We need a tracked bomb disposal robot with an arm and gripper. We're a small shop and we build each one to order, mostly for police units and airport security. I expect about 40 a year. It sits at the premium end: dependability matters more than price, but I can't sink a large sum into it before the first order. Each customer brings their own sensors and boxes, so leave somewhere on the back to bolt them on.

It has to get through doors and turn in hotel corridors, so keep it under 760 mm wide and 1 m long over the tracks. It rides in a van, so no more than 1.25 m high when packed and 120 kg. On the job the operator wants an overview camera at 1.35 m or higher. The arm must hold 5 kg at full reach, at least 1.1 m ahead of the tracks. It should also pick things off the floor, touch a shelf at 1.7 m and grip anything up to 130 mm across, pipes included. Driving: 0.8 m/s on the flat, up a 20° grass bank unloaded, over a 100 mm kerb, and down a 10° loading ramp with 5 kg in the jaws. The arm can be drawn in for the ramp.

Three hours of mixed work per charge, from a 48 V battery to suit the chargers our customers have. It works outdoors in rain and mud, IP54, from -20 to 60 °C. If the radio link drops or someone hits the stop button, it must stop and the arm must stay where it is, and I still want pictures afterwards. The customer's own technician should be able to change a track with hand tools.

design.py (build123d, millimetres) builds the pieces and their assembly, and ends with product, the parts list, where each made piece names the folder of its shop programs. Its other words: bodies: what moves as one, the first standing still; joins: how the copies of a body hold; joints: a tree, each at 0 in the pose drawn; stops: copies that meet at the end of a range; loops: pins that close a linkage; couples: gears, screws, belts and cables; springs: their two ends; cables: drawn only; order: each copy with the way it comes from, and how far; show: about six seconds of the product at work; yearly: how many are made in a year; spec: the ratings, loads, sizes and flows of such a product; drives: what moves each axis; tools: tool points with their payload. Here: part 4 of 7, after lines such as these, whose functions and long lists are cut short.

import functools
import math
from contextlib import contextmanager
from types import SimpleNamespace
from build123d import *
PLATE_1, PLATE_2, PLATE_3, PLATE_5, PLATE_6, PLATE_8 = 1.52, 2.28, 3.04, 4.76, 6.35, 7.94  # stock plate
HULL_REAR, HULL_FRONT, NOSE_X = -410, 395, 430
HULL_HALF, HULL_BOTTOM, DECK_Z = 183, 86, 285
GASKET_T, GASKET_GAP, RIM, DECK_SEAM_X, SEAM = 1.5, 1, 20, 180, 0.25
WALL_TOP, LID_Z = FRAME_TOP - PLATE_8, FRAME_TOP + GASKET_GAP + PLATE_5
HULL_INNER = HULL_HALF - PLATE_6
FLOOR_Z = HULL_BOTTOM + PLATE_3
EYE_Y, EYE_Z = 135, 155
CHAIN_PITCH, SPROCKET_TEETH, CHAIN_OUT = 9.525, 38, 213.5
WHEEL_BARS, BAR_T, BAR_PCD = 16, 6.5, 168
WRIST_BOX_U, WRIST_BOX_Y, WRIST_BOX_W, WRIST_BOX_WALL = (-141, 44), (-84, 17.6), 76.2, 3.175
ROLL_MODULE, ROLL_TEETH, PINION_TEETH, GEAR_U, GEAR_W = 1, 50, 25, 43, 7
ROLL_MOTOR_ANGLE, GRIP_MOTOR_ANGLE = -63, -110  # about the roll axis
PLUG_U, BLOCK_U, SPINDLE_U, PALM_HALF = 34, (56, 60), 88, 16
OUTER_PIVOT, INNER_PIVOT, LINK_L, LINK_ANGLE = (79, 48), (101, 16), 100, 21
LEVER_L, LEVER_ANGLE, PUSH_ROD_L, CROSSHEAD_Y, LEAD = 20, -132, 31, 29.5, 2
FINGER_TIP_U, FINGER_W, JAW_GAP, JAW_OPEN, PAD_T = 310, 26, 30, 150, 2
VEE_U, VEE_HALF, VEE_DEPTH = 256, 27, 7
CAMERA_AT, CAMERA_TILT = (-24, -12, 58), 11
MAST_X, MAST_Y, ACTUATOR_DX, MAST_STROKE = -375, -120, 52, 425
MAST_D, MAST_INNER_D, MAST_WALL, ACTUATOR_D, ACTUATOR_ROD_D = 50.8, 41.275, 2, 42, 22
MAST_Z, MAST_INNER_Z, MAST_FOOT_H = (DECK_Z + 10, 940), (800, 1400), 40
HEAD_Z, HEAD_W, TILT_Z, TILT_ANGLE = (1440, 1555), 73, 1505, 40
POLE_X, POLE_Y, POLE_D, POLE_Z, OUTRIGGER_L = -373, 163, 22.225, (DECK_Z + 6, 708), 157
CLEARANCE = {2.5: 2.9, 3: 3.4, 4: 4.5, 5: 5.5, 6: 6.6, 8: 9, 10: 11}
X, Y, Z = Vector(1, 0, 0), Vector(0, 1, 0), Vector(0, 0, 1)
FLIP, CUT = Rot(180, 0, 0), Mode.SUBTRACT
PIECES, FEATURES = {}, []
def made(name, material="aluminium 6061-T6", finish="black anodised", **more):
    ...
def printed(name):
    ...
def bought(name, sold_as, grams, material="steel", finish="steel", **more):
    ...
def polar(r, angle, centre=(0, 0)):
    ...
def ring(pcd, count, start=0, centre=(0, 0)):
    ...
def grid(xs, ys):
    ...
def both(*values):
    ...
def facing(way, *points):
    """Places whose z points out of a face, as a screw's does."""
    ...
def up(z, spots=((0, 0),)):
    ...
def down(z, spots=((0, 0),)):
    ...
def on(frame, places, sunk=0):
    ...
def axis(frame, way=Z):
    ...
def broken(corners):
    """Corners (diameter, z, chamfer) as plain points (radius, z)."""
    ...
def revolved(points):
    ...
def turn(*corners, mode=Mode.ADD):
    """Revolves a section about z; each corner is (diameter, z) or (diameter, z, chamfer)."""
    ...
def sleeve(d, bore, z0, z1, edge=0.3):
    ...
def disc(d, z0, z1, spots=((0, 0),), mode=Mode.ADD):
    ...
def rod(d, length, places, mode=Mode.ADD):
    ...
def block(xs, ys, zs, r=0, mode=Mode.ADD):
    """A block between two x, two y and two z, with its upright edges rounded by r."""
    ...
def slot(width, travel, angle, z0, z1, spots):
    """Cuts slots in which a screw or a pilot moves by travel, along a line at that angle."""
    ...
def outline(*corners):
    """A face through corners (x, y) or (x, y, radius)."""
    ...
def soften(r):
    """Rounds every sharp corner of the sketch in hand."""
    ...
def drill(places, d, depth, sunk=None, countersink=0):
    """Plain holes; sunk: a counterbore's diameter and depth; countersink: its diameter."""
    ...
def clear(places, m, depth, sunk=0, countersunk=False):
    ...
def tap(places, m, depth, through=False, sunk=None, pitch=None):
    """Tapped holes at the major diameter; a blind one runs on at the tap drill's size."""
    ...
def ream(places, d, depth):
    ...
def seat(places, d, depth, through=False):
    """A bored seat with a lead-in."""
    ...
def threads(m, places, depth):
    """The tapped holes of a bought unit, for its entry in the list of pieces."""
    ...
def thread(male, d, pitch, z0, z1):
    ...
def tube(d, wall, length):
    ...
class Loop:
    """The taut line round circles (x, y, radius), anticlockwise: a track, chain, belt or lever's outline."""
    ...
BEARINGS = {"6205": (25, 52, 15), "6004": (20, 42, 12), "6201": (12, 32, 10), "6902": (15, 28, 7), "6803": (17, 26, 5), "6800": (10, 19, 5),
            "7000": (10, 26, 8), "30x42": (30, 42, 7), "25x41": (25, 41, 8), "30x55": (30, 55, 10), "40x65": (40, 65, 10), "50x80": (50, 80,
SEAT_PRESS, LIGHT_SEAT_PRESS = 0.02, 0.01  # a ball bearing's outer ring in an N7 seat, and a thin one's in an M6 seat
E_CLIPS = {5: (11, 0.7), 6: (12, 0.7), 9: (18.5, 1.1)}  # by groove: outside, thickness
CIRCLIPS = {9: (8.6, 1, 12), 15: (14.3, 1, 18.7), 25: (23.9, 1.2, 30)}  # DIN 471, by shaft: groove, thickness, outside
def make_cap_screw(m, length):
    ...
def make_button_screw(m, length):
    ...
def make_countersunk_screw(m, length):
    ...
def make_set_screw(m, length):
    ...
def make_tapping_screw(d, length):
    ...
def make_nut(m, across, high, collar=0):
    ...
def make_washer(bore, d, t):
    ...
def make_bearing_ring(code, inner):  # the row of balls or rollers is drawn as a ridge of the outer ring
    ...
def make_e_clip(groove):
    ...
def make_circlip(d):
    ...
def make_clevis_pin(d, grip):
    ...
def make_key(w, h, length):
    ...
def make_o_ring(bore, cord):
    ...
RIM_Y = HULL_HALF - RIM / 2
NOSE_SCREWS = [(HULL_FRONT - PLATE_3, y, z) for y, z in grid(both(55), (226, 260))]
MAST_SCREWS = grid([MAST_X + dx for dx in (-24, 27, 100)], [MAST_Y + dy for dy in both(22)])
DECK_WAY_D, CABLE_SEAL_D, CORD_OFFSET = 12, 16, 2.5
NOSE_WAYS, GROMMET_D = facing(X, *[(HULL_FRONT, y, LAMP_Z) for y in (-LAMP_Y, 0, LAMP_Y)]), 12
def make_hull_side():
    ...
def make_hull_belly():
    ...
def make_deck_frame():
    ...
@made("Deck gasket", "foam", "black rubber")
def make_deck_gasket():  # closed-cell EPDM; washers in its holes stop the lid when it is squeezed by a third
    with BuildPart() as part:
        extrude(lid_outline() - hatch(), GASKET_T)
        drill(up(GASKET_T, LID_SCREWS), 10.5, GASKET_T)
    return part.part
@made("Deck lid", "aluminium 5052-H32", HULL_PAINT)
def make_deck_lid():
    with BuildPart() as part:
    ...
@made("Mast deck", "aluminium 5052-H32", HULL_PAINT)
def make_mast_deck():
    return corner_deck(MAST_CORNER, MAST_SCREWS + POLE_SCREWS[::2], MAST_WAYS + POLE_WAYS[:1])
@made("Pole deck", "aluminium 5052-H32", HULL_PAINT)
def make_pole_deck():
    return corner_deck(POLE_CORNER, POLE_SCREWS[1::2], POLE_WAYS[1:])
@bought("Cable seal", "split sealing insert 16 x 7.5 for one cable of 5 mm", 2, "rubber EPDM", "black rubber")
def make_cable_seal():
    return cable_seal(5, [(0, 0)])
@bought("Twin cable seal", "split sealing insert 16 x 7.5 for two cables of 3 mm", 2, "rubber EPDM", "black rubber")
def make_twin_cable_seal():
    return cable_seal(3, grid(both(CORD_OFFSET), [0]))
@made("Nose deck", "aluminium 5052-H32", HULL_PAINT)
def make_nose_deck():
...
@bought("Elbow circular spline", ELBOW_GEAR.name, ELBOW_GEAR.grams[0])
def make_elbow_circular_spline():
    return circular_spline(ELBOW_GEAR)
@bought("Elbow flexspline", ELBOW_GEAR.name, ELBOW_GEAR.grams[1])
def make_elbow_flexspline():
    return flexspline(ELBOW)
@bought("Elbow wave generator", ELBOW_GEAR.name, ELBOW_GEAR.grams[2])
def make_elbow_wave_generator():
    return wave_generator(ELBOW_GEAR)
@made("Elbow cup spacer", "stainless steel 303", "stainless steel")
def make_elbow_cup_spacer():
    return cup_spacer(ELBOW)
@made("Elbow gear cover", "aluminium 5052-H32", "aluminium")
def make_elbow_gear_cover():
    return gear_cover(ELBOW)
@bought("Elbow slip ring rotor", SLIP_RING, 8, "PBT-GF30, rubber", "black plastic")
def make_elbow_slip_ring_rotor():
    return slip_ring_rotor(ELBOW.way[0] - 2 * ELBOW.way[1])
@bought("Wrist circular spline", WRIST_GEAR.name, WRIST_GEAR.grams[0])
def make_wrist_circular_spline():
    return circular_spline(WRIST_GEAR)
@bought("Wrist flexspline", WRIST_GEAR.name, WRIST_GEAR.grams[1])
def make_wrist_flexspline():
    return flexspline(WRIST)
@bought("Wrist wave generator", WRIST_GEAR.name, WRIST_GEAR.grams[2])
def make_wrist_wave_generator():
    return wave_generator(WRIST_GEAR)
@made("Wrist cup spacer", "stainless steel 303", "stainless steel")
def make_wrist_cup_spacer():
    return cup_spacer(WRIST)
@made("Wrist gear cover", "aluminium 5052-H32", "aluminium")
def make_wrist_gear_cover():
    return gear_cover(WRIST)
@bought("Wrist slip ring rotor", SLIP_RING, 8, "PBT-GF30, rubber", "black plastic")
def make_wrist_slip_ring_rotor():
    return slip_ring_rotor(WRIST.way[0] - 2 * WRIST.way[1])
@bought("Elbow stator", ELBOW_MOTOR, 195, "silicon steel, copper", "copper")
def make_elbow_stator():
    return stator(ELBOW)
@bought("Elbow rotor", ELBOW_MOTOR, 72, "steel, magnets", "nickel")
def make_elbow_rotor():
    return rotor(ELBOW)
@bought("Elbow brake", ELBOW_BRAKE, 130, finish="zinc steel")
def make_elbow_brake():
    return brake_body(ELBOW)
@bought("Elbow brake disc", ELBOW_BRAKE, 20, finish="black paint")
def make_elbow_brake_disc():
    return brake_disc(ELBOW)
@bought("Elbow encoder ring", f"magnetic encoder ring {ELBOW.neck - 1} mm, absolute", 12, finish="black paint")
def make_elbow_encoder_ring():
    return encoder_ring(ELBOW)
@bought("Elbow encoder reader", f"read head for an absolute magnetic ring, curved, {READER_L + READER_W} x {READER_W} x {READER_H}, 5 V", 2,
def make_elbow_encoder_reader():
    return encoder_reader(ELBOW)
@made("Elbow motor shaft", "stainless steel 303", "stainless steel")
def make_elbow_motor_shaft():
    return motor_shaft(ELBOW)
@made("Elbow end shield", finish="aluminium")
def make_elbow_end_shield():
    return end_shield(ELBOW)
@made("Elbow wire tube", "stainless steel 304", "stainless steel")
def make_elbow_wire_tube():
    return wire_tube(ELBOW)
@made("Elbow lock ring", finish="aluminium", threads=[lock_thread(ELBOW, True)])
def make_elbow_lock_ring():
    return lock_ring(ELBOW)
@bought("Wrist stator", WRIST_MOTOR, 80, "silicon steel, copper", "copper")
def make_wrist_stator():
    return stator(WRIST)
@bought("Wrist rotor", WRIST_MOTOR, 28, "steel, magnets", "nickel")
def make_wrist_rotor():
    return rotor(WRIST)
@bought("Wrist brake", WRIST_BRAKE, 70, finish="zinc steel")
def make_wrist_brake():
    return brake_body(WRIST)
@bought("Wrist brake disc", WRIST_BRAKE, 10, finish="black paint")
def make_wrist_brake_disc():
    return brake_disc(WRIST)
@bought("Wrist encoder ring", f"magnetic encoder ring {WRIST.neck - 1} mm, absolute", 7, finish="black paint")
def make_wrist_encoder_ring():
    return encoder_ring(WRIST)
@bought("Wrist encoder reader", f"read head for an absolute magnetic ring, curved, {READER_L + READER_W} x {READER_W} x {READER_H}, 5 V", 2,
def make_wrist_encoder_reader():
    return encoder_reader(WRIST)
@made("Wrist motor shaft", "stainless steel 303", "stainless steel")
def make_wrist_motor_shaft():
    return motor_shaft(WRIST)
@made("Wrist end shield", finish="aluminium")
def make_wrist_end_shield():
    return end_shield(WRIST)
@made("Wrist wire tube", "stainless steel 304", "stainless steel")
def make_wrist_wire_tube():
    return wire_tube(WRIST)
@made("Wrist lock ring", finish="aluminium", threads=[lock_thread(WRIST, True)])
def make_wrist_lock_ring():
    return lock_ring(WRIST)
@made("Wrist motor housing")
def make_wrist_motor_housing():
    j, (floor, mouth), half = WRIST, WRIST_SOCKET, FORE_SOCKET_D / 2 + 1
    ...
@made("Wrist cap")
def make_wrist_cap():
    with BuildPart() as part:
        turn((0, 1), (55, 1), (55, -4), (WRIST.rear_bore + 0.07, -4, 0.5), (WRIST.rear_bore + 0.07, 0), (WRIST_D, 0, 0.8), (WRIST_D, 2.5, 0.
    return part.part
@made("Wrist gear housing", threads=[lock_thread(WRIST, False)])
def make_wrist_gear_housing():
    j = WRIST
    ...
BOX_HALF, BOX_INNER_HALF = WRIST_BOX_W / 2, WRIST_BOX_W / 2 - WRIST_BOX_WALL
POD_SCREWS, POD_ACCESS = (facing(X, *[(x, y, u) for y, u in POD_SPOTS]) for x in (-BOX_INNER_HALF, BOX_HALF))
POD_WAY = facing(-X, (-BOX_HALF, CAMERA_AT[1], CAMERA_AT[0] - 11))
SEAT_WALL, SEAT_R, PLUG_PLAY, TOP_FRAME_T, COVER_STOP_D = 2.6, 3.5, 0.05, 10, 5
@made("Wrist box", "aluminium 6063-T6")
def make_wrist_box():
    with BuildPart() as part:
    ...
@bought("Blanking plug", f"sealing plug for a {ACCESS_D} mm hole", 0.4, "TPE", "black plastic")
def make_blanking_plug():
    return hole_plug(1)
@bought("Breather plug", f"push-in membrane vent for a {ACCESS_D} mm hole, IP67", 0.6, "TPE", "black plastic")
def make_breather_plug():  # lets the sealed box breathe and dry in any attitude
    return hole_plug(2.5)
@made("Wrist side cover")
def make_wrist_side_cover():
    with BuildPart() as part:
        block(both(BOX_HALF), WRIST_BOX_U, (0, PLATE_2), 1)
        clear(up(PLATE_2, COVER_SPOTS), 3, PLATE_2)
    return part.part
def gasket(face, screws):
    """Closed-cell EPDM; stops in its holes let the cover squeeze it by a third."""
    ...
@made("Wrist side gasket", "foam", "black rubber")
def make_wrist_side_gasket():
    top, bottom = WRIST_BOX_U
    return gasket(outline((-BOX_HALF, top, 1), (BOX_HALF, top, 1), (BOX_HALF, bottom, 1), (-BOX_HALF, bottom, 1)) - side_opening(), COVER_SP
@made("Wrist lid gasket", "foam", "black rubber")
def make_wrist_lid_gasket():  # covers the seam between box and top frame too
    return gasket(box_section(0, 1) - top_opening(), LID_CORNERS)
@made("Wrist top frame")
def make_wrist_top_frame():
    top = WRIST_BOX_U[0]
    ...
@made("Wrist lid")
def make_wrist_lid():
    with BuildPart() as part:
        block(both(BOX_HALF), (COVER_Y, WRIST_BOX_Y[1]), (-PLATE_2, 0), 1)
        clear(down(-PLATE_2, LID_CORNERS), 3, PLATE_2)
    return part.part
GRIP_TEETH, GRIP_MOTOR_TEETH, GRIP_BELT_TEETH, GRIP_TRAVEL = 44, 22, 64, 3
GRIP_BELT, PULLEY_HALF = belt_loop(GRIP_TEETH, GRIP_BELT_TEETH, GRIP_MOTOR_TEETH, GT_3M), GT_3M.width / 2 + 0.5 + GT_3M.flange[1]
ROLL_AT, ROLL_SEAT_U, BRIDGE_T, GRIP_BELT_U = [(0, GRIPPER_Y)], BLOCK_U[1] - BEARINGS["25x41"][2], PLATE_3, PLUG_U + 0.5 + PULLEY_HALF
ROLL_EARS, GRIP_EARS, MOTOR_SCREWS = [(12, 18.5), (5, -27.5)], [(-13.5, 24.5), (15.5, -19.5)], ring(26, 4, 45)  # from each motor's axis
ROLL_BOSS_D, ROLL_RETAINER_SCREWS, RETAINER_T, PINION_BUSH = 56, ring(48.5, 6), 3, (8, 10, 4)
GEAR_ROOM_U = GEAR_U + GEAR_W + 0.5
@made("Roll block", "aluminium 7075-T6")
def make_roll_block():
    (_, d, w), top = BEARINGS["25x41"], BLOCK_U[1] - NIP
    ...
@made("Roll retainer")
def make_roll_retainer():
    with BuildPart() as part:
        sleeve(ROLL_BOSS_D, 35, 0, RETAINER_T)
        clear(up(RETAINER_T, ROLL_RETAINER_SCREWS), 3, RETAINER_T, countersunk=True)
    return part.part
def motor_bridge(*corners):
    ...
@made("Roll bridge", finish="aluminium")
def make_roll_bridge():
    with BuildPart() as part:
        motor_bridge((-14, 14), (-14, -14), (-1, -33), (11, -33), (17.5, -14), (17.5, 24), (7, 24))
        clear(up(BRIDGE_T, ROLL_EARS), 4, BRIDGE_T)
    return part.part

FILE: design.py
@made("Grip bridge", finish="aluminium")
def make_grip_bridge():
    with BuildPart() as part:
        motor_bridge((14, 14), (-7, 31), (-18.5, 31), (-18.5, -14), (9, -25.5), (21, -25.5), (21, -14), (14, -4))
        slot(CLEARANCE[3], GRIP_TRAVEL, GRIP_MOTOR_ANGLE, 0, BRIDGE_T, GRIP_EARS)
    return part.part


ROLL_DRIVE = "brushless planetary gear motor 32 mm, 48 V 30 W, 246 to 1, 6 N m, multi-turn absolute encoder and brake"
GRIP_DRIVE = "brushless planetary gear motor 32 mm, 48 V 50 W, 28 to 1, 1.2 N m, multi-turn absolute encoder"
GEAR_MOTOR_L, MOTOR_FACE_U = {"roll": 105, "grip": 95}, PLUG_U - BRIDGE_T


def gear_motor(length):
    with BuildPart() as part:
        turn((0, -length), (28, -length, 1), (28, 17 - length), (32, 17 - length, 0.5), (32, 0, 0.5), (16, 0), (16, 2), (8.1, 2), (8.1, -15), (0, -15))
        drill(up(0, MOTOR_SCREWS), 3, 6)
    return part.part


@bought("Roll motor", ROLL_DRIVE, 380, threads=threads(3, up(0, MOTOR_SCREWS), 6))
def make_roll_motor():
    return gear_motor(GEAR_MOTOR_L["roll"])


@bought("Roll motor shaft", ROLL_DRIVE, 15)
def make_roll_motor_shaft():  # its tip runs in a bush
    start, tip = GEAR_U - MOTOR_FACE_U, GEAR_ROOM_U + PINION_BUSH[2] - 0.5 - MOTOR_FACE_U
    with BuildPart() as part:
        turn((0, -15), (8, -15), (8, start + GEAR_W), (7.96, start + GEAR_W), (7.96, tip, 0.4), (0, tip))
        block((0, 5.2), both(1.5), (start, start + GEAR_W))
    return part.part


@bought("Grip motor", GRIP_DRIVE, 340, threads=threads(3, up(0, MOTOR_SCREWS), 6))
def make_grip_motor():
    return gear_motor(GEAR_MOTOR_L["grip"])


def pulley_flat(d, middle, mode):
    shaft_flat(d, 1, middle - PULLEY_HALF, middle + PULLEY_HALF, mode)


@bought("Grip motor shaft", GRIP_DRIVE, 10)
def make_grip_motor_shaft():
    middle = GRIP_BELT_U - MOTOR_FACE_U
    with BuildPart() as part:
        turn((0, -15), (8, -15), (8, middle - PULLEY_HALF), (5.97, middle - PULLEY_HALF), (5.97, middle + PULLEY_HALF, 0.3), (0, middle + PULLEY_HALF))
        pulley_flat(6, middle, CUT)
    return part.part


def grip_pulley(teeth, bore, flanged):
    with BuildPart() as part:
        pulley_rim(teeth, GT_3M, flanged)
        disc(bore, *both(PULLEY_HALF), mode=CUT)
        pulley_flat(bore, 0, Mode.ADD)
    return part.part


@bought("Grip motor pulley", f"timing pulley 3GT without flanges, {GRIP_MOTOR_TEETH} teeth, 6 mm belt, D bore 6", 6, "aluminium", "aluminium")
def make_grip_motor_pulley():
    return grip_pulley(GRIP_MOTOR_TEETH, 6, False)


@bought("Grip pulley", f"timing pulley 3GT, {GRIP_TEETH} teeth, 6 mm belt, D bore 8", 28, "aluminium", "aluminium")
def make_grip_pulley():
    return grip_pulley(GRIP_TEETH, 8, True)


@bought("Grip belt", f"timing belt 3GT, 6 wide, {GRIP_BELT_TEETH * GT_3M.pitch} long", 3, "rubber CR", "black rubber")
def make_grip_belt():
    return belt(GRIP_BELT, GRIP_BELT_TEETH, GT_3M)


BACKLASH, PINION_KEYWAY_TO = 0.08, 5.4


def gear_face(teeth):
    """Involute teeth of 20 degrees, with one tooth on +x."""
    pitch, pressure = ROLL_MODULE * teeth / 2, math.radians(20)
    base, root, tip = pitch * math.cos(pressure), pitch - 1.25 * ROLL_MODULE, pitch + ROLL_MODULE

    def half_tooth(r):
        a = math.acos(min(base / r, 1))
        return math.degrees((math.pi * ROLL_MODULE / 2 - BACKLASH) / (2 * pitch) + math.tan(pressure) - pressure - math.tan(a) + a)

    edges = []
    for k in range(teeth):
        a = 360 * k / teeth
        flanks = [[polar(r, a + side * half_tooth(r)) for r in (root, pitch, tip)] for side in (-1, 1)]
        edges += [Edge.make_three_point_arc(*flanks[0]), Edge.make_line(flanks[0][2], flanks[1][2]), Edge.make_three_point_arc(*flanks[1][::-1]),
                  Edge.make_line(flanks[1][0], polar(root, a + 360 / teeth - half_tooth(root)))]
    return Face(Wire(edges))


def cut_teeth(teeth):
    FEATURES.append({"kind": "teeth", "module": ROLL_MODULE, "teeth": teeth, "from": 0, "to": GEAR_W, "backlash": BACKLASH})
    extrude(Face(Wire.make_circle(ROLL_MODULE * teeth)) - gear_face(teeth), GEAR_W, dir=Z, mode=CUT)


@made("Roll gear", "alloy steel 42CrMo4", "blackened steel")
def make_roll_gear():
    d, hub, bore = ROLL_MODULE * (ROLL_TEETH + 2), ROLL_SEAT_U - GEAR_U, BEARINGS["25x41"][0] - SPIGOT_PRESS
    with BuildPart() as part:
        turn((bore, 0, 0.3), (d, 0), (d, GEAR_W), (30, GEAR_W, 0.5), (30, hub), (bore, hub, 0.4))
        cut_teeth(ROLL_TEETH)
    return part.part


@made("Roll pinion", "alloy steel 42CrMo4", "blackened steel")
def make_roll_pinion():
    d = ROLL_MODULE * (PINION_TEETH + 2)
    with BuildPart() as part:
        turn((7.98, 0, 0.3), (d, 0), (d, GEAR_W), (7.98, GEAR_W, 0.3))
        block((0, PINION_KEYWAY_TO), both(1.5), (0, GEAR_W), mode=CUT)
        cut_teeth(PINION_TEETH)
    return part.part


# ---------------------------------------------------------------- gripper; z runs toward the fingertips, and the fingers open along y

THRUST_U, SCREW_END_U, SPINDLE_D = (SPINDLE_U - 22, SPINDLE_U - BEARINGS["7000"][2]), 128, 43.5
PALM_U, PALM_SCREWS, SPINDLE_SCREWS = BLOCK_U[1] + RETAINER_T + 1, grid(both(12), (70, 81)), grid(both(6), both(16.5))
LINK_X = PALM_HALF + PLATE_5 + 0.3  # the links' inner faces


def crosshead_u(angle):
    u, y = polar(LEVER_L, angle + LEVER_ANGLE, OUTER_PIVOT)
    return u + math.sqrt(PUSH_ROD_L ** 2 - (y - CROSSHEAD_Y) ** 2)


def link_angle(gap):
    return math.degrees(math.asin(math.sin(math.radians(LINK_ANGLE)) + (gap - JAW_GAP) / 2 / LINK_L))


LEVER_PIN, CROSSHEAD_PIN = polar(LEVER_L, LINK_ANGLE + LEVER_ANGLE, OUTER_PIVOT), (crosshead_u(LINK_ANGLE), CROSSHEAD_Y)
OUTER_KNUCKLE, INNER_KNUCKLE = (polar(LINK_L, LINK_ANGLE, pivot) for pivot in (OUTER_PIVOT, INNER_PIVOT))


@made("Roll spindle", "stainless steel 303", "black paint")
def make_roll_spindle():
    neck, d, floor = BEARINGS["25x41"][0], BEARINGS["7000"][1] - LIGHT_SEAT_PRESS, THRUST_U[0] - 0.05
    with BuildPart() as part:
        turn((17, GEAR_U, 0.3), (neck, GEAR_U, 0.5), (neck, BLOCK_U[1]), (30, BLOCK_U[1]), (30, PALM_U - 0.5), (SPINDLE_D, PALM_U - 0.5), (SPINDLE_D, SPINDLE_U, 0.5),
             (d, SPINDLE_U, 0.5), (d, floor), (17, floor))
        for side in (-1, 1):
            block((side * PALM_HALF, side * 30), both(30), (BLOCK_U[1], SPINDLE_U), mode=CUT)
            tap(facing(X * side, *[(side * PALM_HALF, y, u) for y, u in PALM_SCREWS]), 3, 6)
        tap(up(SPINDLE_U, SPINDLE_SCREWS), 3, 8)
    return part.part


@made("Spindle cap", "stainless steel 304", "stainless steel")
def make_spindle_cap():  # takes the grip screw's pull from its bearings
    with BuildPart() as part:
        disc(SPINDLE_D, 0, PLATE_3)
        block(both(PALM_HALF - 0.3), both(SPINDLE_D), (0, PLATE_3), mode=Mode.INTERSECT)
        drill(up(PLATE_3), 21, PLATE_3)
        clear(up(PLATE_3, SPINDLE_SCREWS), 3, PLATE_3, countersunk=True)
    return part.part


@made("Grip screw", "stainless steel 303", "stainless steel", threads=[thread(True, 10, LEAD, SPINDLE_U + 3, SCREW_END_U)])
def make_grip_screw():
    end, shoulder, collar = GRIP_BELT_U - PULLEY_HALF + NIP, GRIP_BELT_U + PULLEY_HALF, (THRUST_U[0] + BEARINGS["7000"][2], THRUST_U[1])
    with BuildPart() as part:
        turn((0, end), (7.97, end, 0.3), (7.97, shoulder), (10, shoulder, 0.3), (10, collar[0]), (14, collar[0], 0.3), (14, collar[1], 0.3), (10, collar[1]), (10, SCREW_END_U, 1), (0, SCREW_END_U))
        pulley_flat(8, GRIP_BELT_U, CUT)
        tap(down(end), 3, 8)
    return part.part


CROSSHEAD_HALF = 10


@made("Crosshead", "phosphor bronze", "bronze", threads=[thread(False, 10, LEAD, -7, 7)])
def make_crosshead():
    with BuildPart() as part:
        block(both(CROSSHEAD_HALF), both(CROSSHEAD_Y + 6.5), both(7), 2)
        for side in (-1, 1):
            block(both(PLATE_5 / 2 + 1.2), (side * 17, side * 45), both(7), 3.5, CUT)
        tap(up(7), 10, 14, through=True, pitch=LEAD)
        ream(facing(X, *[(CROSSHEAD_HALF, y, 0) for y in both(CROSSHEAD_Y)]), 6, 2 * CROSSHEAD_HALF)
    return part.part


@made("Palm plate", "aluminium 7075-T6")
def make_palm_plate():
    half = [(PALM_U, 18, 2), (95, 22, 6), (95, 37, 6), (OUTER_PIVOT[0] - 10, 38, 7), (OUTER_PIVOT[0] - 10, 58, 9), (104, 58, 14), (118, 26, 10)]
    with BuildPart() as part:
        extrude(outline(*half, *[(u, -y, r) for u, y, r in half[::-1]]), PLATE_5)
        clear(up(PLATE_5, [(u, y) for y, u in PALM_SCREWS]), 3, PLATE_5)
        ream(up(PLATE_5, [(u, side * y) for u, y in (OUTER_PIVOT, INNER_PIVOT) for side in (-1, 1)]), 6, PLATE_5)
    return part.part


@made("Palm spacer", finish="aluminium")
def make_palm_spacer():
    with BuildPart() as part:
        sleeve(11, 6.1, -PALM_HALF, PALM_HALF)
    return part.part


@made("Outer finger link", "aluminium 7075-T6")
def make_outer_finger_link():
    lever = polar(LEVER_L, LEVER_ANGLE)
    with BuildPart() as part:
        with BuildSketch():
            add(Loop((0, 0, 10), (LINK_L, 0, 8)).face())
            add(Loop((0, 0, 10), (*lever, 6.5)).face())
            soften(8)
        extrude(amount=PLATE_5 / 2, both=True)
        ream(up(PLATE_5 / 2, [(0, 0), (LINK_L, 0), lever]), 6, PLATE_5)
    return part.part


@made("Inner finger link", "aluminium 7075-T6")
def make_inner_finger_link():
    with BuildPart() as part:
        with BuildSketch():
            with Locations((LINK_L / 2, 0)):
                SlotCenterToCenter(LINK_L, 15)
        extrude(amount=PLATE_5 / 2, both=True)
        ream(up(PLATE_5 / 2, [(0, 0), (LINK_L, 0)]), 6, PLATE_5)
    return part.part


BOSS_HALF = LINK_X - 0.2


@made("Push rod", "aluminium 7075-T6")
def make_push_rod():
    """Its long boss loads the lever's pin close to the links, where the pin doesn't bend."""
    with BuildPart() as part:
        extrude(Loop((0, 0, 5), (PUSH_ROD_L, 0, 6)).face(), PLATE_5 / 2, both=True)
        disc(10, -BOSS_HALF, BOSS_HALF)
        ream(up(BOSS_HALF), 6, 2 * BOSS_HALF)
        ream(up(PLATE_5 / 2, [(PUSH_ROD_L, 0)]), 6, PLATE_5)
    return part.part


JAW_FACE, VEE_ANGLE = JAW_GAP / 2 + PAD_T, math.degrees(math.atan2(VEE_DEPTH, VEE_HALF))
PAD_PLACES = ([Pos(VEE_U + side * (VEE_HALF + FINGER_W / 2 + 0.7), JAW_FACE) * Rot(90, 0, 0) for side in (-1, 1)]
              + [Pos(VEE_U + side * VEE_HALF / 2, JAW_FACE + VEE_DEPTH / 2) * Rot(0, 0, -side * VEE_ANGLE) * Rot(90, 0, 0) for side in (-1, 1)])


@made("Finger", "aluminium 7075-T6")
def make_finger():
    """The hollow of its jaw holds a pipe on two lines, so that it doesn't swing."""
    face, (u0, y0), (u1, y1) = JAW_FACE, OUTER_KNUCKLE, INNER_KNUCKLE
    with BuildPart() as part:
        with BuildSketch():
            add(outline((u0 - 14, y0, 8), (u0, y0 + 14, 8), (u1 + 8, y1 + 16, 20), (216, 45, 12), (278, 43, 10), (294, 26, 12), (FINGER_TIP_U, 24, 2), (FINGER_TIP_U, face),
                        (VEE_U + VEE_HALF, face), (VEE_U, face + VEE_DEPTH, 5), (VEE_U - VEE_HALF, face), (186, face, 1), (186, face + 7, 2), (200, face + 14, 5.5), (u1 - 10, y1 - 4, 8)))
        extrude(amount=FINGER_W / 2, both=True)
        disc(13, -BOSS_HALF, BOSS_HALF, [OUTER_KNUCKLE, INNER_KNUCKLE])
        ream(up(BOSS_HALF, [OUTER_KNUCKLE, INNER_KNUCKLE]), 6, 2 * BOSS_HALF)
        drill(up(FINGER_W / 2, [(u, 38) for u in (226, 248, 270)] + [(u, 31) for u in (237, 259, 281)]), 4.5, FINGER_W)
    return part.part


@made("Finger pad", "rubber NBR", "black rubber")
def make_finger_pad():
    with BuildPart() as part:
        block(both(FINGER_W / 2), both(FINGER_W / 2), (0, PAD_T), 2)
    return part.part


# ---------------------------------------------------------------- camera pods; x is the line of sight, and the cover lies on +y

POD_WALL, POD_RIM, POD_BOSS_D = 3, 4.5, 12
WRIST_POD = SimpleNamespace(side=[(-54, 0), (57, 0), (57, 74), (-15, 74), (-54, 53)], half=33, screws=[(-34, 7), (50, 7), (50, 67), (-34, 56)], lens=30)
POD_BACK = SimpleNamespace(side=[(-32, 0), (32, 0), (32, 53), (-32, 53)], screws=grid(both(25), (7, 46)), frame=Plane.YZ.offset(WRIST_POD.side[0][0] - GASKET_GAP).location)
MAST_POD = SimpleNamespace(side=[(-45, -31), (45, -31), (45, 31), (-45, 31)], half=33, screws=grid(both(38), both(24)), lens=0)
LAMP_POD = SimpleNamespace(side=MAST_POD.side, half=26, screws=MAST_POD.screws)
CAMERA_SCREWS, WINDOW_D, WINDOW_T = grid((-14, 14), [0]), 34, 2
WRIST_POD_FRAME = Plane(origin=(-CAMERA_AT[2], CAMERA_AT[1], CAMERA_AT[0]), x_dir=Z, z_dir=-X).location * Rot(0, CAMERA_TILT, 0)
POD_FOOT_H = 26


def pod_side(p):
    return outline(*[(x, z, 2) for x, z in p.side])


def pod_room(p, wall):
    return Face(outline(*p.side).outer_wire().offset_2d(-wall, kind=Kind.INTERSECTION))


def pod_rim(p):
    return pod_side(p) - (pod_room(p, POD_RIM) - [Pos(*spot) * Face(Wire.make_circle(POD_BOSS_D / 2)) for spot in p.screws])


def cover_frame(p):
    """On the underside of a pod's cover; z points into the pod."""
    return Plane.XZ.offset(-p.half).location


def cover_seat(p, frame):
    """The rim for a gasket, and screw bosses whose tips stop the cover."""
    extrude(frame * pod_room(p, -0.5), GASKET_GAP, dir=axis(frame), mode=CUT)
    extrude(frame * Pos(0, 0, GASKET_GAP) * (pod_room(p, POD_WALL - 1) - pod_room(p, POD_RIM)), POD_WALL, dir=axis(frame))
    rod(POD_BOSS_D, 13, on(frame, up(GASKET_GAP, p.screws)))
    rod(COVER_STOP_D, GASKET_GAP, on(frame, up(0, p.screws)))
    drill(on(frame, down(0, p.screws)), 2.3, 12)


def pod(p):
    extrude(Plane.XZ * pod_side(p), p.half, both=True)
    extrude(cover_frame(p) * pod_room(p, POD_WALL), 2 * p.half - POD_WALL, dir=-Y, mode=CUT)
    cover_seat(p, cover_frame(p))


def camera_window(p):
    drill(facing(X, (p.side[1][0], 0, p.lens)), WINDOW_D - 5, POD_WALL, sunk=(WINDOW_D + 0.4, WINDOW_T - 0.5))


def pod_cover(p, camera=True):
    with BuildPart() as part:
        extrude(Pos(0, 0, -PLATE_2) * pod_side(p), PLATE_2)
        drill(down(-PLATE_2, p.screws + ([(x, p.lens) for x, _ in CAMERA_SCREWS] if camera else [])), 3.4, PLATE_2)
    return part.part


WRIST_LAMP_PLACE = facing(X, (WRIST_POD.side[1][0], 0, 60))


@printed("Wrist camera pod")
def make_wrist_camera_pod():
    back = WRIST_POD_FRAME.inverse()
    with BuildPart() as part:
        pod(WRIST_POD)
        extrude(POD_BACK.frame * pod_room(POD_BACK, POD_RIM), GASKET_GAP + POD_WALL, dir=X, mode=CUT)  # reaches the camera's plug
        cover_seat(POD_BACK, POD_BACK.frame)
        foot = Solid.make_box(POD_FOOT_H, 34, 42, Plane((-BOX_HALF - POD_FOOT_H, CAMERA_AT[1] - 17, CAMERA_AT[0] - 23)))
        add(back * foot)
        drill(on(back, POD_SCREWS, WRIST_BOX_WALL), 3.4, 16)
        drill(on(back, POD_WAY, -POD_FOOT_H), 7, POD_FOOT_H)
        camera_window(WRIST_POD)
        drill(WRIST_LAMP_PLACE, 14.2, POD_WALL)
    return part.part


@made("Wrist pod cover")
def make_wrist_pod_cover():
    return pod_cover(WRIST_POD)


@made("Wrist pod gasket", "foam", "black rubber")
def make_wrist_pod_gasket():
    return gasket(pod_rim(WRIST_POD), WRIST_POD.screws)


@made("Pod back cover")
def make_pod_back_cover():
    return pod_cover(POD_BACK, camera=False)


@made("Pod back gasket", "foam", "black rubber")
def make_pod_back_gasket():
    return gasket(pod_rim(POD_BACK), POD_BACK.screws)


@bought("Zoom camera", "block camera with 10 x zoom, 12 V 4 W, with a CAN interface for zoom and focus", 120, "aluminium, glass", "grey paint", threads=threads(3, facing(Y, *[(x, MAST_POD.half, 0) for x, _ in CAMERA_SCREWS]), 6))
def make_zoom_camera():
    with BuildPart() as part:
        block(both(28), (-17, MAST_POD.half), both(17))
        rod(26, 12, facing(X, (28, 0, 0)))
        drill(facing(Y, *[(x, MAST_POD.half, 0) for x, _ in CAMERA_SCREWS]), 3, 6)
    return part.part


@bought("Camera window", "glass disc 34 x 2", 5, "glass", "clear")
def make_camera_window():
    with BuildPart() as part:
        disc(WINDOW_D, 0, WINDOW_T)
    return part.part


# ---------------------------------------------------------------- mast and antenna poles; x is 0 on the mast's axis

ACTUATOR_AT, MAST_BORE = [(ACTUATOR_DX, 0)], MAST_D - 2 * MAST_WALL
CLAMP_WALL, CLAMP_END, MAST_CLAMP_Z, WIDE_CLAMP_Z, CROWN_T = 4.5, 8, (476, 928), 764, 22
MAST_SCREW_SUNK = 14


@made("Mast foot")
def make_mast_foot():
    floor = MAST_Z[0] - DECK_Z
    with BuildPart() as part:
        block((-32, 110), both(29), (0, MAST_FOOT_H), 8)
        seat(up(MAST_FOOT_H), MAST_D + 0.1, MAST_FOOT_H - floor)
        seat(up(MAST_FOOT_H, ACTUATOR_AT), ACTUATOR_D + 0.1, MAST_FOOT_H - floor)
        drill(up(floor, [(0, 0), *ACTUATOR_AT]), DECK_WAY_D, floor)
        drill(facing(-X, (-32, 0, 4)), 4, 28)  # drain
        clear(up(MAST_FOOT_H, [(x - MAST_X, y - MAST_Y) for x, y in MAST_SCREWS]), 5, MAST_FOOT_H, sunk=MAST_SCREW_SUNK)
        tap(facing(-X, (-32, 0, 26)), 6, 7.5, through=True)
        tap(facing(Y, (ACTUATOR_DX, 29, 26)), 6, 9, through=True)
    return part.part


@made("Mast tube")
def make_mast_tube():
    with BuildPart() as part:
        tube(MAST_D, MAST_WALL, MAST_Z[1] - MAST_Z[0])
    return part.part


@made("Mast inner tube")
def make_mast_inner_tube():
    with BuildPart() as part:
        tube(MAST_INNER_D, MAST_WALL, MAST_INNER_Z[1] - MAST_INNER_Z[0])
        clear(facing(-X, (-MAST_INNER_D / 2, 0, MAST_INNER_Z[1] - MAST_INNER_Z[0] - CROWN_T / 2)), 5, MAST_WALL + 1)  # the crown's screw reaches the neck
    return part.part


@made("Mast bush", "PA6", "black plastic")
def make_mast_bush():
    with BuildPart() as part:
        turn((MAST_INNER_D + 0.3, -30, 0.5), (MAST_BORE - 0.1, -30, 0.5), (MAST_BORE - 0.1, 0), (MAST_D, 0), (MAST_D, 3, 0.5), (MAST_INNER_D + 0.3, 3, 0.5))
    return part.part


@made("Mast piston", "phenolic laminate", "brown plastic")
def make_mast_piston():  # keeps its size in the damp tube
    plug_d = MAST_INNER_D - 2 * MAST_WALL - 0.1
    with BuildPart() as part:
        turn((28, -15, 0.5), (MAST_BORE - 0.55, -15, 1), (MAST_BORE - 0.55, 0), (plug_d, 0), (plug_d, 20, 0.8), (28, 20, 0.5))
    return part.part


def clamp_screws(t, d, second_d):
    return facing(-X, (-d / 2 - CLAMP_END, 0, t / 2)) + facing(X, (ACTUATOR_DX + second_d / 2 + CLAMP_END, 0, t / 2))


def mast_clamp(t, d=MAST_D, second_d=ACTUATOR_D):
    shift = CLAMP_END - CLAMP_WALL
    with BuildPart() as part:
        extrude(Loop((-shift, 0, d / 2 + CLAMP_WALL), (ACTUATOR_DX + shift, 0, second_d / 2 + CLAMP_WALL)).face(), t)
        seat(up(t), d + 0.1, t, through=True)
        seat(up(t, ACTUATOR_AT), second_d + 0.1, t, through=True)
        tap(clamp_screws(t, d, second_d), 5, CLAMP_END + 1, through=True)
    return part.part


CLAMP_T, WIDE_CLAMP_T, EAR_X, EAR_HALF, SLIT_W = 12, 38, -MAST_D / 2 - 17, 9.5, 6
EAR_SCREWS = facing(-Y, *[(EAR_X + 5.5, -EAR_HALF, WIDE_CLAMP_T / 2 + dz) for dz in both(10)])


@made("Mast clamp")
def make_mast_clamp():
    return mast_clamp(CLAMP_T)


@made("Wide mast clamp")
def make_wide_mast_clamp():
    """Two screws draw its slit ear shut round the mast."""
    ear = EAR_HALF - SLIT_W / 2
    with BuildPart() as part:
        with BuildSketch():
            add(Loop((0, 0, MAST_D / 2 + CLAMP_WALL), (ACTUATOR_DX + CLAMP_END - CLAMP_WALL, 0, ACTUATOR_D / 2 + CLAMP_WALL)).face())
            add(outline((EAR_X, -EAR_HALF, 1), (0, -EAR_HALF), (0, EAR_HALF), (EAR_X, EAR_HALF, 1)))
            soften(5)
        extrude(amount=WIDE_CLAMP_T)
        seat(up(WIDE_CLAMP_T), MAST_D + 0.1, WIDE_CLAMP_T, through=True)
        seat(up(WIDE_CLAMP_T, ACTUATOR_AT), ACTUATOR_D + 0.1, WIDE_CLAMP_T, through=True)
        block((EAR_X, 0), both(SLIT_W / 2), (0, WIDE_CLAMP_T), mode=CUT)
        clear(EAR_SCREWS, 4, ear)
        tap([p * FLIP for p in on(Pos(), EAR_SCREWS, 2 * EAR_HALF)], 4, ear, through=True)
        tap(clamp_screws(WIDE_CLAMP_T, MAST_D, ACTUATOR_D)[1:], 5, CLAMP_END + 1, through=True)
    return part.part


@made("Mast crown")
def make_mast_crown():
    return mast_clamp(CROWN_T, MAST_INNER_D, ACTUATOR_ROD_D)


LIFT = f"linear actuator 48 V 40 W, stroke {MAST_STROKE}, 300 N, self-locking, with limit switches, encoder and CAN driver"
ACTUATOR_PISTON_Z = MAST_Z[1] - 40


@bought("Mast actuator", LIFT, 1150, "aluminium, steel", "aluminium")
def make_mast_actuator():
    top, case = MAST_Z[1], DECK_Z + MAST_FOOT_H
    with BuildPart() as part:
        turn((0, MAST_Z[0]), (ACTUATOR_D, MAST_Z[0], 1), (ACTUATOR_D, top, 1), (ACTUATOR_ROD_D + 0.1, top), (ACTUATOR_ROD_D + 0.1, ACTUATOR_PISTON_Z), (36.1, ACTUATOR_PISTON_Z),
             (36.1, ACTUATOR_PISTON_Z - 20 - MAST_STROKE), (0, ACTUATOR_PISTON_Z - 20 - MAST_STROKE))
        extrude(Pos(0, 0, case) * Loop((0, 0, 22), (41, 0, 21)).face(), 22)
        disc(37, case, case + 100, [(41, 0)])
    return part.part


@bought("Mast actuator rod", LIFT, 350, "aluminium", "aluminium")
def make_mast_actuator_rod():
    with BuildPart() as part:
        turn((0, ACTUATOR_PISTON_Z - 20), (36, ACTUATOR_PISTON_Z - 20), (36, ACTUATOR_PISTON_Z), (ACTUATOR_ROD_D, ACTUATOR_PISTON_Z), (ACTUATOR_ROD_D, MAST_INNER_Z[1], 1), (0, MAST_INNER_Z[1]))
    return part.part


GIMBAL = "hollow-shaft servo actuator 46 mm, 48 V 10 W, 2 N m, absolute encoder, CAN driver"
SERVO_WALL, GIMBAL_OUTPUT_D, HEAD_RING_CORD, GLAND = 4.5, 28, 2, (1.6, 2.6)  # gland: depth and width of the room for a greased O-ring
GIMBAL_CASE_SCREWS, GIMBAL_OUTPUT_SCREWS, GIMBAL_REACH = ring(38, 4, 45), ring(20, 4, 45), SERVO_WALL + 1


@bought("Head servo", GIMBAL, 130, "aluminium", "grey paint", threads=threads(3, up(0, GIMBAL_CASE_SCREWS), 6))
def make_head_servo():
    with BuildPart() as part:
        turn((11, -32), (46, -32, 1), (46, 0, 0.5), (28.1, 0), (28.1, -8), (11, -8))
        drill(up(0, GIMBAL_CASE_SCREWS), 3, 6)
    return part.part


@bought("Head servo output", GIMBAL, 30, threads=threads(3, up(GIMBAL_REACH, GIMBAL_OUTPUT_SCREWS), 7))
def make_head_servo_output():
    with BuildPart() as part:
        sleeve(GIMBAL_OUTPUT_D, 11, -8, GIMBAL_REACH, 0.8)
        drill(up(GIMBAL_REACH, GIMBAL_OUTPUT_SCREWS), 3, 7)
    return part.part


NECK_TOP, NECK_PLAY = HEAD_Z[0] - 1, 0.5


@made("Mast neck")
def make_mast_neck():
    plug_d, top = MAST_INNER_D - 2 * MAST_WALL - NECK_PLAY, MAST_INNER_Z[1]  # loose in the tube's raw bore; the crown's set screw takes up the play
    with BuildPart() as part:
        turn((29, top - 20, 0.5), (plug_d, top - 20, 0.8), (plug_d, top), (48, top, 0.5), (48, NECK_TOP - 6), (30, NECK_TOP - 2), (30, NECK_TOP), (11, NECK_TOP), (11, NECK_TOP - 5), (29, NECK_TOP - 5))
        clear(up(NECK_TOP, GIMBAL_OUTPUT_SCREWS), 3, 5)
    return part.part


PAN_SERVO, TILT_SERVO = Pos(0, 0, HEAD_Z[0] + SERVO_WALL) * FLIP, Pos(0, SERVO_WALL - HEAD_W / 2, TILT_Z) * Rot(90, 0, 0)
TILT_TUBE_D, TILT_WAY_Y, TILT_TUBE_EXIT = 9.525, 16, facing(Y, (0, HEAD_W / 2, TILT_Z))
RING_LEAD_IN = (0.5, 1.8)  # 15 to 20 degrees on the tilt tube's ends, for its O-ring (ISO 3601-2), with the edges rounded by tumbling: deep, long
HEAD_BACK = SimpleNamespace(side=grid(both(HEAD_W / 2), HEAD_Z[:1]) + grid(both(-HEAD_W / 2), HEAD_Z[1:]), screws=grid(both(HEAD_W / 2 - 7), (HEAD_Z[0] + 7, HEAD_Z[1] - 7)),
                            frame=Plane.YZ.offset(-HEAD_W / 2).location)
JUNCTION_SIZE, JUNCTION_EARS, JUNCTION_EAR_T, JUNCTION_BOSS = (30, 14, 10), grid(both(19), [0]), 2.5, 7
JUNCTION = Plane(origin=(HEAD_W / 2 - POD_WALL - JUNCTION_BOSS, 4, TILT_Z + 33), x_dir=Y, z_dir=-X).location


@printed("Mast head")
def make_mast_head():
    with BuildPart() as part:
        extrude(HEAD_BACK.frame * pod_side(HEAD_BACK), HEAD_W, dir=X)
        extrude(HEAD_BACK.frame * pod_room(HEAD_BACK, POD_WALL), HEAD_W - POD_WALL, dir=X, mode=CUT)
        cover_seat(HEAD_BACK, HEAD_BACK.frame)
        for servo in (PAN_SERVO, TILT_SERVO):
            rod(48, SERVO_WALL, [servo])
            drill([servo * FLIP], GIMBAL_OUTPUT_D + 0.7, SERVO_WALL, sunk=(GIMBAL_OUTPUT_D + 2 * GLAND[0], GLAND[1]))
            clear(on(servo, up(SERVO_WALL, GIMBAL_CASE_SCREWS)), 3, SERVO_WALL, countersunk=True)
        rod(20, 2 * POD_WALL, on(Pos(), TILT_TUBE_EXIT, 2 * POD_WALL))
        drill(TILT_TUBE_EXIT, TILT_TUBE_D + 0.3, 2 * POD_WALL, sunk=(TILT_TUBE_D + 2 * GLAND[0], GLAND[1]))
        rod(8, JUNCTION_BOSS, on(JUNCTION, down(0, JUNCTION_EARS)))
        drill(on(JUNCTION, up(0, JUNCTION_EARS)), 2.3, JUNCTION_BOSS + 1)
    return part.part


@bought("Head junction", "junction block with four keyed sockets, for 12 V 2 A, CAN and video", 10, "PBT-GF30", "grey plastic")
def make_head_junction():
    length, width, high = JUNCTION_SIZE
    with BuildPart() as part:
        block(both(length / 2), both(width / 2), (0, high), 1)
        extrude(Loop(*[(*ear, 4) for ear in JUNCTION_EARS]).face(), JUNCTION_EAR_T)
        clear(up(JUNCTION_EAR_T, JUNCTION_EARS), 3, JUNCTION_EAR_T)
    return part.part


@made("Head cover")
def make_head_cover():
    return pod_cover(HEAD_BACK, camera=False)


@made("Head gasket", "foam", "black rubber")
def make_head_gasket():
    return gasket(pod_rim(HEAD_BACK), HEAD_BACK.screws)


@printed("Mast camera pod")
def make_mast_camera_pod():
    with BuildPart() as part:
        pod(MAST_POD)
        camera_window(MAST_POD)
        clear(facing(-Y, *[(x, -MAST_POD.half, z) for x, z in GIMBAL_OUTPUT_SCREWS]), 3, POD_WALL)
        drill(facing(-Y, (0, -MAST_POD.half, 0)), TILT_TUBE_D + 0.2, POD_WALL)
    return part.part


@made("Mast pod cover")
def make_mast_pod_cover():
    return pod_cover(MAST_POD)


@made("Mast pod gasket", "foam", "black rubber")
def make_mast_pod_gasket():
    return gasket(pod_rim(MAST_POD), MAST_POD.screws)


MAST_LAMP_PLACES = facing(X, (LAMP_POD.side[1][0], -10, -8), (LAMP_POD.side[1][0], 11, 8))


@printed("Mast lamp pod")
def make_mast_lamp_pod():
    with BuildPart() as part:
        pod(LAMP_POD)
        rod(18, 14, facing(Y, (0, -LAMP_POD.half, 0)))
        drill(facing(-Y, (0, -LAMP_POD.half, 0)), TILT_TUBE_D + 0.2, 14)
        drill(MAST_LAMP_PLACES, 14.2, POD_WALL)
    return part.part


@made("Lamp pod cover")
def make_lamp_pod_cover():
    return pod_cover(LAMP_POD, camera=False)

@made("Tilt tube", "stainless steel 304", "stainless steel")
def make_tilt_tube():
    length, (deep, long) = HEAD_W + 2 + POD_WALL + 14, RING_LEAD_IN
    with BuildPart() as part:
        tube(TILT_TUBE_D, 1, length)
        for end in up(0) + down(length):
            add(end * revolved(broken([(TILT_TUBE_D - 2 * deep, 0), (TILT_TUBE_D + 1, 0), (TILT_TUBE_D + 1, long), (TILT_TUBE_D, long)])), mode=CUT)
        drill(facing(X, (TILT_TUBE_D / 2, 0, HEAD_W / 2 + 1 + POD_WALL + TILT_WAY_Y)), 6, 4)
    return part.part


POLE_FOOT_H, OUTRIGGER_Z, STAY_Z, STAY_T = 24, (POLE_Z[1] - 10, POLE_Z[1] + 8), 682, 14


@made("Pole foot")
def make_pole_foot():
    """y points outboard."""
    floor = POLE_Z[0] - DECK_Z
    with BuildPart() as part:
        block(both(28), (-13.5, 18), (0, POLE_FOOT_H), 4)
        seat(up(POLE_FOOT_H), POLE_D + 0.1, POLE_FOOT_H - floor)
        drill(up(floor), DECK_WAY_D, floor)
        clear(up(POLE_FOOT_H, grid(both(21), [RIM_Y - POLE_Y])), 5, POLE_FOOT_H, sunk=12)
        tap(facing(Y, (0, 18, 15)), 5, 8, through=True)
    return part.part


@made("Antenna pole")
def make_antenna_pole():
    with BuildPart() as part:
        tube(POLE_D, 2, POLE_Z[1] - POLE_Z[0])
        drill(on(Rot(0, 0, 16), facing(Y, (0, POLE_D / 2, POLE_Z[1] - POLE_Z[0] - 6))), 5, 3)  # the camera's lead
    return part.part


OUTRIGGER_H, POLE_SEAT = OUTRIGGER_Z[1] - OUTRIGGER_Z[0], POLE_Z[1] - OUTRIGGER_Z[0]
KNUCKLE, KNUCKLE_D, KNUCKLE_T, LEAD_GROOVE = (45, OUTRIGGER_H - 2), 20, 8, (6, 6)
KNUCKLE_SCREW = facing(X, (KNUCKLE_T, *KNUCKLE))
CAP_X, CAP_Y, CAMERA_HEAD_HALF = (-18, 15), (-15, 30), 14


def lead_groove(y0, y1):
    block((-LEAD_GROOVE[0], 0), (y0, y1), (0, LEAD_GROOVE[1]), mode=CUT)


@made("Pole cap")
def make_pole_cap():
    (y0, y1), high = CAP_Y, OUTRIGGER_H
    with BuildPart() as part:
        extrude(Plane.YZ.offset(CAP_X[0]) * outline((y0, 0, 2), (y1, 0), (y1, high), (y0, high, 2)), CAP_X[1] - CAP_X[0])
        with BuildSketch(Plane.YZ):
            add(Loop((y1, 2, 2), (*KNUCKLE, KNUCKLE_D / 2), (y1 + 6, high - 6, 6)).face())
            add(outline((0, 0), (y1, 0), (KNUCKLE[0], high), (0, high)))
            soften(7)
        extrude(amount=KNUCKLE_T, dir=-X)
        lead_groove(0, KNUCKLE[0] + KNUCKLE_D)
        seat(down(0), POLE_D + 0.1, POLE_SEAT)
        tap(down(POLE_SEAT), 8, high - POLE_SEAT, through=True)
        tap(facing(-X, (CAP_X[0], 0, POLE_SEAT / 2)), 4, 8, through=True)
        tap([p * FLIP for p in on(Pos(), KNUCKLE_SCREW, 2 * KNUCKLE_T)], 5, KNUCKLE_T, through=True)
    return part.part


@made("Outrigger")
def make_outrigger():
    """Its knuckle is clamped to the pole cap's at the angle that aims the camera."""
    high, root, head = OUTRIGGER_H, KNUCKLE[0] + KNUCKLE_D / 2 + 2, [OUTRIGGER_L + dy for dy in both(CAMERA_HEAD_HALF)]
    with BuildPart() as part:
        with BuildSketch(Plane.YZ):
            add(Loop((*KNUCKLE, KNUCKLE_D / 2), (root + 12, high / 2, high / 2)).face())
            add(outline((root + 12, 0), (head[1], 0), (head[1], high, 6), (root + 12, high)))
        extrude(amount=KNUCKLE_T, both=True)
        extrude(Plane.YZ * outline((head[0], 0), (head[1], 0), (head[1], high, 6), (head[0], high)), CAMERA_HEAD_HALF, both=True)
        block((-KNUCKLE_T, 0), (0, root), (0, high + KNUCKLE_D), mode=CUT)
        lead_groove(KNUCKLE[0], OUTRIGGER_L)
        drill(down(0, [(0, OUTRIGGER_L)]), 20.5, high)
        clear(KNUCKLE_SCREW, 5, KNUCKLE_T)
    return part.part


@made("Pole stay")
def make_pole_stay():
    pole = (POLE_X - MAST_X, -POLE_Y - MAST_Y)
    with BuildPart() as part:
        with BuildSketch():
            add(Loop((0, 0, MAST_D / 2 + 4), (*pole, POLE_D / 2 + 7)).face())
            add(outline((0, -29.4), (ACTUATOR_DX + 20, -29.4, 3), (ACTUATOR_DX + 20, -21.5, 3), (0, -21.5)))
            soften(4)
        extrude(amount=STAY_T)
        seat(up(STAY_T), MAST_D + 0.1, STAY_T, through=True)
        seat(up(STAY_T, [pole]), POLE_D + 0.1, STAY_T, through=True)
        tap(facing(-Y, (pole[0], pole[1] - POLE_D / 2 - 7, STAY_T / 2)), 5, 8, through=True)
    return part.part


# ---------------------------------------------------------------- assembly: each call places copies and adds a step to the order

PLACES, STANDARD = {}, {}
BODIES, JOINS, JOINTS, STOPS, LOOPS, COUPLES, SPRINGS, DRIVES, ORDER = {"hull": []}, [], [], [], [], [], [], [], []
OPEN_STEPS = [ORDER]

def standard(name, sold_as, make, *sizes, **more):
    PIECES[name], STANDARD[name] = {"bought": sold_as, **more}, (make, sizes)
    return SimpleNamespace(piece=name)


def copies(make, body, places, joined=None, how="press"):
    names = []
    for place in places if isinstance(places, list) else [places]:
        PLACES.setdefault(make.piece, []).append(place)
        names.append(f"{make.piece}-{len(PLACES[make.piece])}")
    BODIES.setdefault(body, []).extend(names)
    JOINS.extend([name, other, how] for name in names for other in joined or [])
    return names


def step(names, way, travel=80, then=(), **more):
    """then: further straight moves, where the first doesn't lead into the open."""
    move = {"path": [Vector(way) * travel, *then]} if then else {"from": way, "travel": travel} if way else {}
    OPEN_STEPS[-1].append({"put": names, **move, **more})


def put(make, body, places, way=1, travel=80, joined=None, how="press", **more):
    """way: where the copies come from; 1 or -1 is along their own z."""
    places = places if isinstance(places, list) else [places]
    names, steps = copies(make, body, places, joined, how), {}
    for name, place in zip(names, places):
        toward = axis(place) * way if way in (1, -1) else way
        steps.setdefault(tuple(round(v, 6) for v in toward) if toward else None, []).append(name)
    for toward, some in steps.items():
        step(some, toward, travel, **more)
    return names


@contextmanager
def bench(name, way=None, travel=150, **more):
    """What is put inside is built aside, then comes in as one."""
    OPEN_STEPS.append([])
    yield
    ORDER.append({"group": name, "steps": OPEN_STEPS.pop()})
    step([f"@{name}"], way, travel, **more)


SCREW_KINDS = {"cap": ("Cap screw", "ISO4762", make_cap_screw), "button": ("Button screw", "ISO7380", make_button_screw),
               "flat": ("Countersunk screw", "ISO10642", make_countersunk_screw), "set": ("Set screw", "ISO4026", make_set_screw)}


SCREW_FINISH = "black zinc flake"


def screws(kind, m, length, body, places, then=(), finish=SCREW_FINISH):
    name, norm, make = SCREW_KINDS[kind]
    return put(standard(f"{name} M{m}x{length}, thread lock", f"{norm} M{m}x{length}", make, m, length, finish=finish), body, places, travel=length + 4, then=then)


def tapping_screws(d, length, body, places, then=()):
    return put(standard(f"Tapping screw {d}x{length}", f"TAPPING {d}x{length}", make_tapping_screw, d, length, finish=SCREW_FINISH), body, places, travel=length + 4, then=then)


def washer(m, large=False, finish="zinc flake"):
    plain = {5: (5.3, 10, 1), 6: (6.4, 12, 1.6), 10: (10.5, 20, 2), 16: (17, 30, WASHER_T)}
    sizes = ({3: (3.2, 9, 0.8), 6: (6.4, 18, 1.6), 8: (8.4, 24, 2), 10: (10.5, 30, 2.5)} if large else plain)[m]
    return standard(f"{'Large washer' if large else 'Washer'} M{m}", f"large washer ISO 7093 M{m}" if large else f"ISO7089 M{m}", make_washer, *sizes, finish=finish), sizes[2]


def screws_with_washers(kind, m, length, body, places, large=False, finish="zinc flake", then=()):
    ring_, t = washer(m, large, finish)
    put(ring_, body, places, travel=10, then=then)
    screws(kind, m, length, body, on(Pos(), places, -t), then, finish)


def o_ring(bore, cord):
    return standard(f"O ring {bore}", f"ORING {bore}x{cord}", make_o_ring, bore, cord)


def panel_nut(m, body, places):
    across, t = {16: (19, 2.5), 22: (25, 3)}[m]
    nut = standard(f"Panel nut M{m}", f"panel nut M{m} x 1", make_nut, m, across, t, finish="nickel", material="brass", threads=[thread(False, m, 1, 0, t)])
    put(nut, body, places, travel=40)


def pins(d, grip, body, places):
    """Clevis pins through the work under each place, and their clips."""
    grip, groove = round(grip, 1), {6: 5, 8: 6}[d]
    pin = standard(f"Pin {d}x{grip}", f"clevis pin {d} x {grip} with groove, stainless, sold to length", make_clevis_pin, d, grip, material="stainless steel 304", finish="stainless steel")
    names = put(pin, body, places, travel=grip + 6)
    for place in places:
        clip(groove, body, place * Pos(0, 0, -grip - E_CLIPS[groove][1]))
    return names


def clip(groove, body, place):
    put(standard(f"E clip {groove}", f"DIN6799 {groove}", make_e_clip, groove, finish="stainless steel", flexible=E_CLIPS[groove][1] < 0.8), body, place, axis(place, -X), 14)


def circlip(d, body, place, way, shaft):
    ring_ = standard(f"Circlip {d}", f"external circlip DIN 471 {d} x {CIRCLIPS[d][1]}", make_circlip, d, material="spring steel", finish="blackened steel", flexible=True)
    put(ring_, body, place, way, joined=shaft, how="snap")


def key(sizes, d, body, frame):
    w, h, length, _ = sizes
    put(standard(f"Key {w}x{h}x{length}", f"parallel key DIN 6885 {w} x {h} x {length}", make_key, w, h, length, material="steel C45"), body, frame * keyway(sizes, d), travel=12)


def bearing(code, place, inner_body, outer_body, way=1, travel=40, housing=None, shaft=None, how="press"):
    # Inner rings sit on k5 shafts, and crossed roller rings are clamped in transition fits; both are drawn at size and listed as pressed
    bore, d, w = BEARINGS[code]
    kind = "angular contact ball" if code == "7000" else "thin section" if w < 8 else "crossed roller"
    seals = "2RZ" if code in (ELBOW.shaft_bearing, WRIST.shaft_bearing) else "2RS"  # on the rotor shafts they don't rub
    sold_as = f"sealed ball bearing {code}-{seals}, {bore} x {d} x {w}" if code.startswith("6") else f"sealed {kind} bearing {bore} x {d} x {w}"
    rings = [standard(f"Bearing {code} {ring_}", sold_as, make_bearing_ring, code, ring_ == "inner", material="bearing steel", finish="bright steel") for ring_ in ("inner", "outer")]
    inner, outer = copies(rings[0], inner_body, place, shaft), copies(rings[1], outer_body, place, housing, how)
    step(inner + outer, axis(place) * way, travel)
    return inner, outer


def bush(bore, d, length, body, places, housing, lined=False):
    # A bush is sold 0.04 to 0.06 over its H7 seat, and is drawn as it sits
    kind, material = ("PTFE-lined", "bronze, PTFE") if lined else ("sintered bronze", "sintered bronze")
    sold = standard(f"Bush {bore}x{d}x{length}", f"{kind} bush {bore} x {d} x {length}", make_washer, bore, d, length, material=material, finish="bronze")
    return put(sold, body, places, travel=length + 4, joined=housing)


def joint(name, on_body, frame, span=None, kind="hinge", way=Z, **more):
    """A joint that moves the body of its own name, about or along a frame's z."""
    JOINTS.append({"name": name, "type": kind, "on": on_body, "moves": name, "at": frame.position, "axis": axis(frame, way), **({"range": span} if span else {}), **more})


def drive(name, by, rated, peak, speed, brake=True):
    DRIVES.append({"joint": name, "by": by, "rated": rated, "peak": peak, "speed": speed, "brake": brake})


def couple(follows, leader, between, **more):
    COUPLES.append({"follows": follows, "drive": leader, "between": between, **more})


def outboard(side, x=0, z=0, out=0):
    """A frame on one side (-1 right, 1 left) whose z points outboard and y up."""
    return Plane(origin=(x, side * out, z), x_dir=X * -side, z_dir=Y * side).location


SIDES = {"right": -1, "left": 1}
ORIGIN, ROAD_WHEELS = Pos(0, 0, 0), {}


def build_hull():
    belly = put(make_hull_belly, "hull", ORIGIN, Z)
    sides = []
    for y, way in ((-HULL_INNER, -Y), (HULL_HALF, Y)):
        sides += put(make_hull_side, "hull", Pos(0, y, 0) * Rot(90, 0, 0), way, joined=belly, how="weld")  # TIG fillet inside
    bearers = put(make_cradle_bearer, "hull", up(FLOOR_Z, grid(BEARER_X, [0])), joined=belly, how="weld")
    put(make_battery_cradle, "hull", Pos(0, 0, CRADLE_Z), joined=bearers, how="weld")
    put(make_deck_frame, "hull", Pos(0, 0, WALL_TOP), joined=belly + sides, how="weld")  # TIG seam all round
    eyes = [Plane(origin=(HULL_FRONT, y, EYE_Z), x_dir=Z, z_dir=X).location for y in both(EYE_Y)]
    put(make_tow_eye, "hull", eyes)
    inside = [eye * Pos(0, 0, -PLATE_3) * FLIP for eye in eyes]
    put(make_eye_plate, "hull", inside, travel=20, then=[-X * 40, Z * 40])
    put(standard("Nut M10, thread lock", "ISO4032 M10", make_nut, 10, 16, 8.4), "hull", on(ORIGIN, inside, -PLATE_5), travel=60, then=[Z * 220])
    put(make_charge_diode, "hull", DIODE_FRAME, then=[Z * 150])
    screws("cap", 3, 6, "hull", on(DIODE_FRAME, up(MODULE_FOOT, module_ears("Charge diode"))), then=[X * 30, Z * 150])
    put(make_grommet, "hull", NOSE_WAYS, travel=20)
    with bench("nose", X):
        nose = put(make_nose, "hull", ORIGIN, X)
        put(make_lamp, "hull", LAMP_PLACES, joined=nose, how="glue")
        put(make_bullet_camera, "hull", NOSE_CAMERA_PLACE, joined=nose, how="glue")
    tapping_screws(4.2, 16, "hull", facing(-X, *NOSE_SCREWS), then=[-X * 50, Z * 100])


def wheel_turn(side, k):
    """The turn of a lower wheel at which its sprocket meets the chain and its bars lie between the track's lugs."""
    tooth, bar = 360 / SPROCKET_TEETH, 360 / WHEEL_BARS
    wanted = TRACK.phase(3 * k, TRACK_LINKS) + bar / 2
    turns = [CHAIN.phase(k, CHAIN_LINKS) + n * tooth for n in range(SPROCKET_TEETH)]
    best = min(turns, key=lambda a: abs((a - wanted + bar / 2) % bar - bar / 2))
    return best if side < 0 else 180 - best
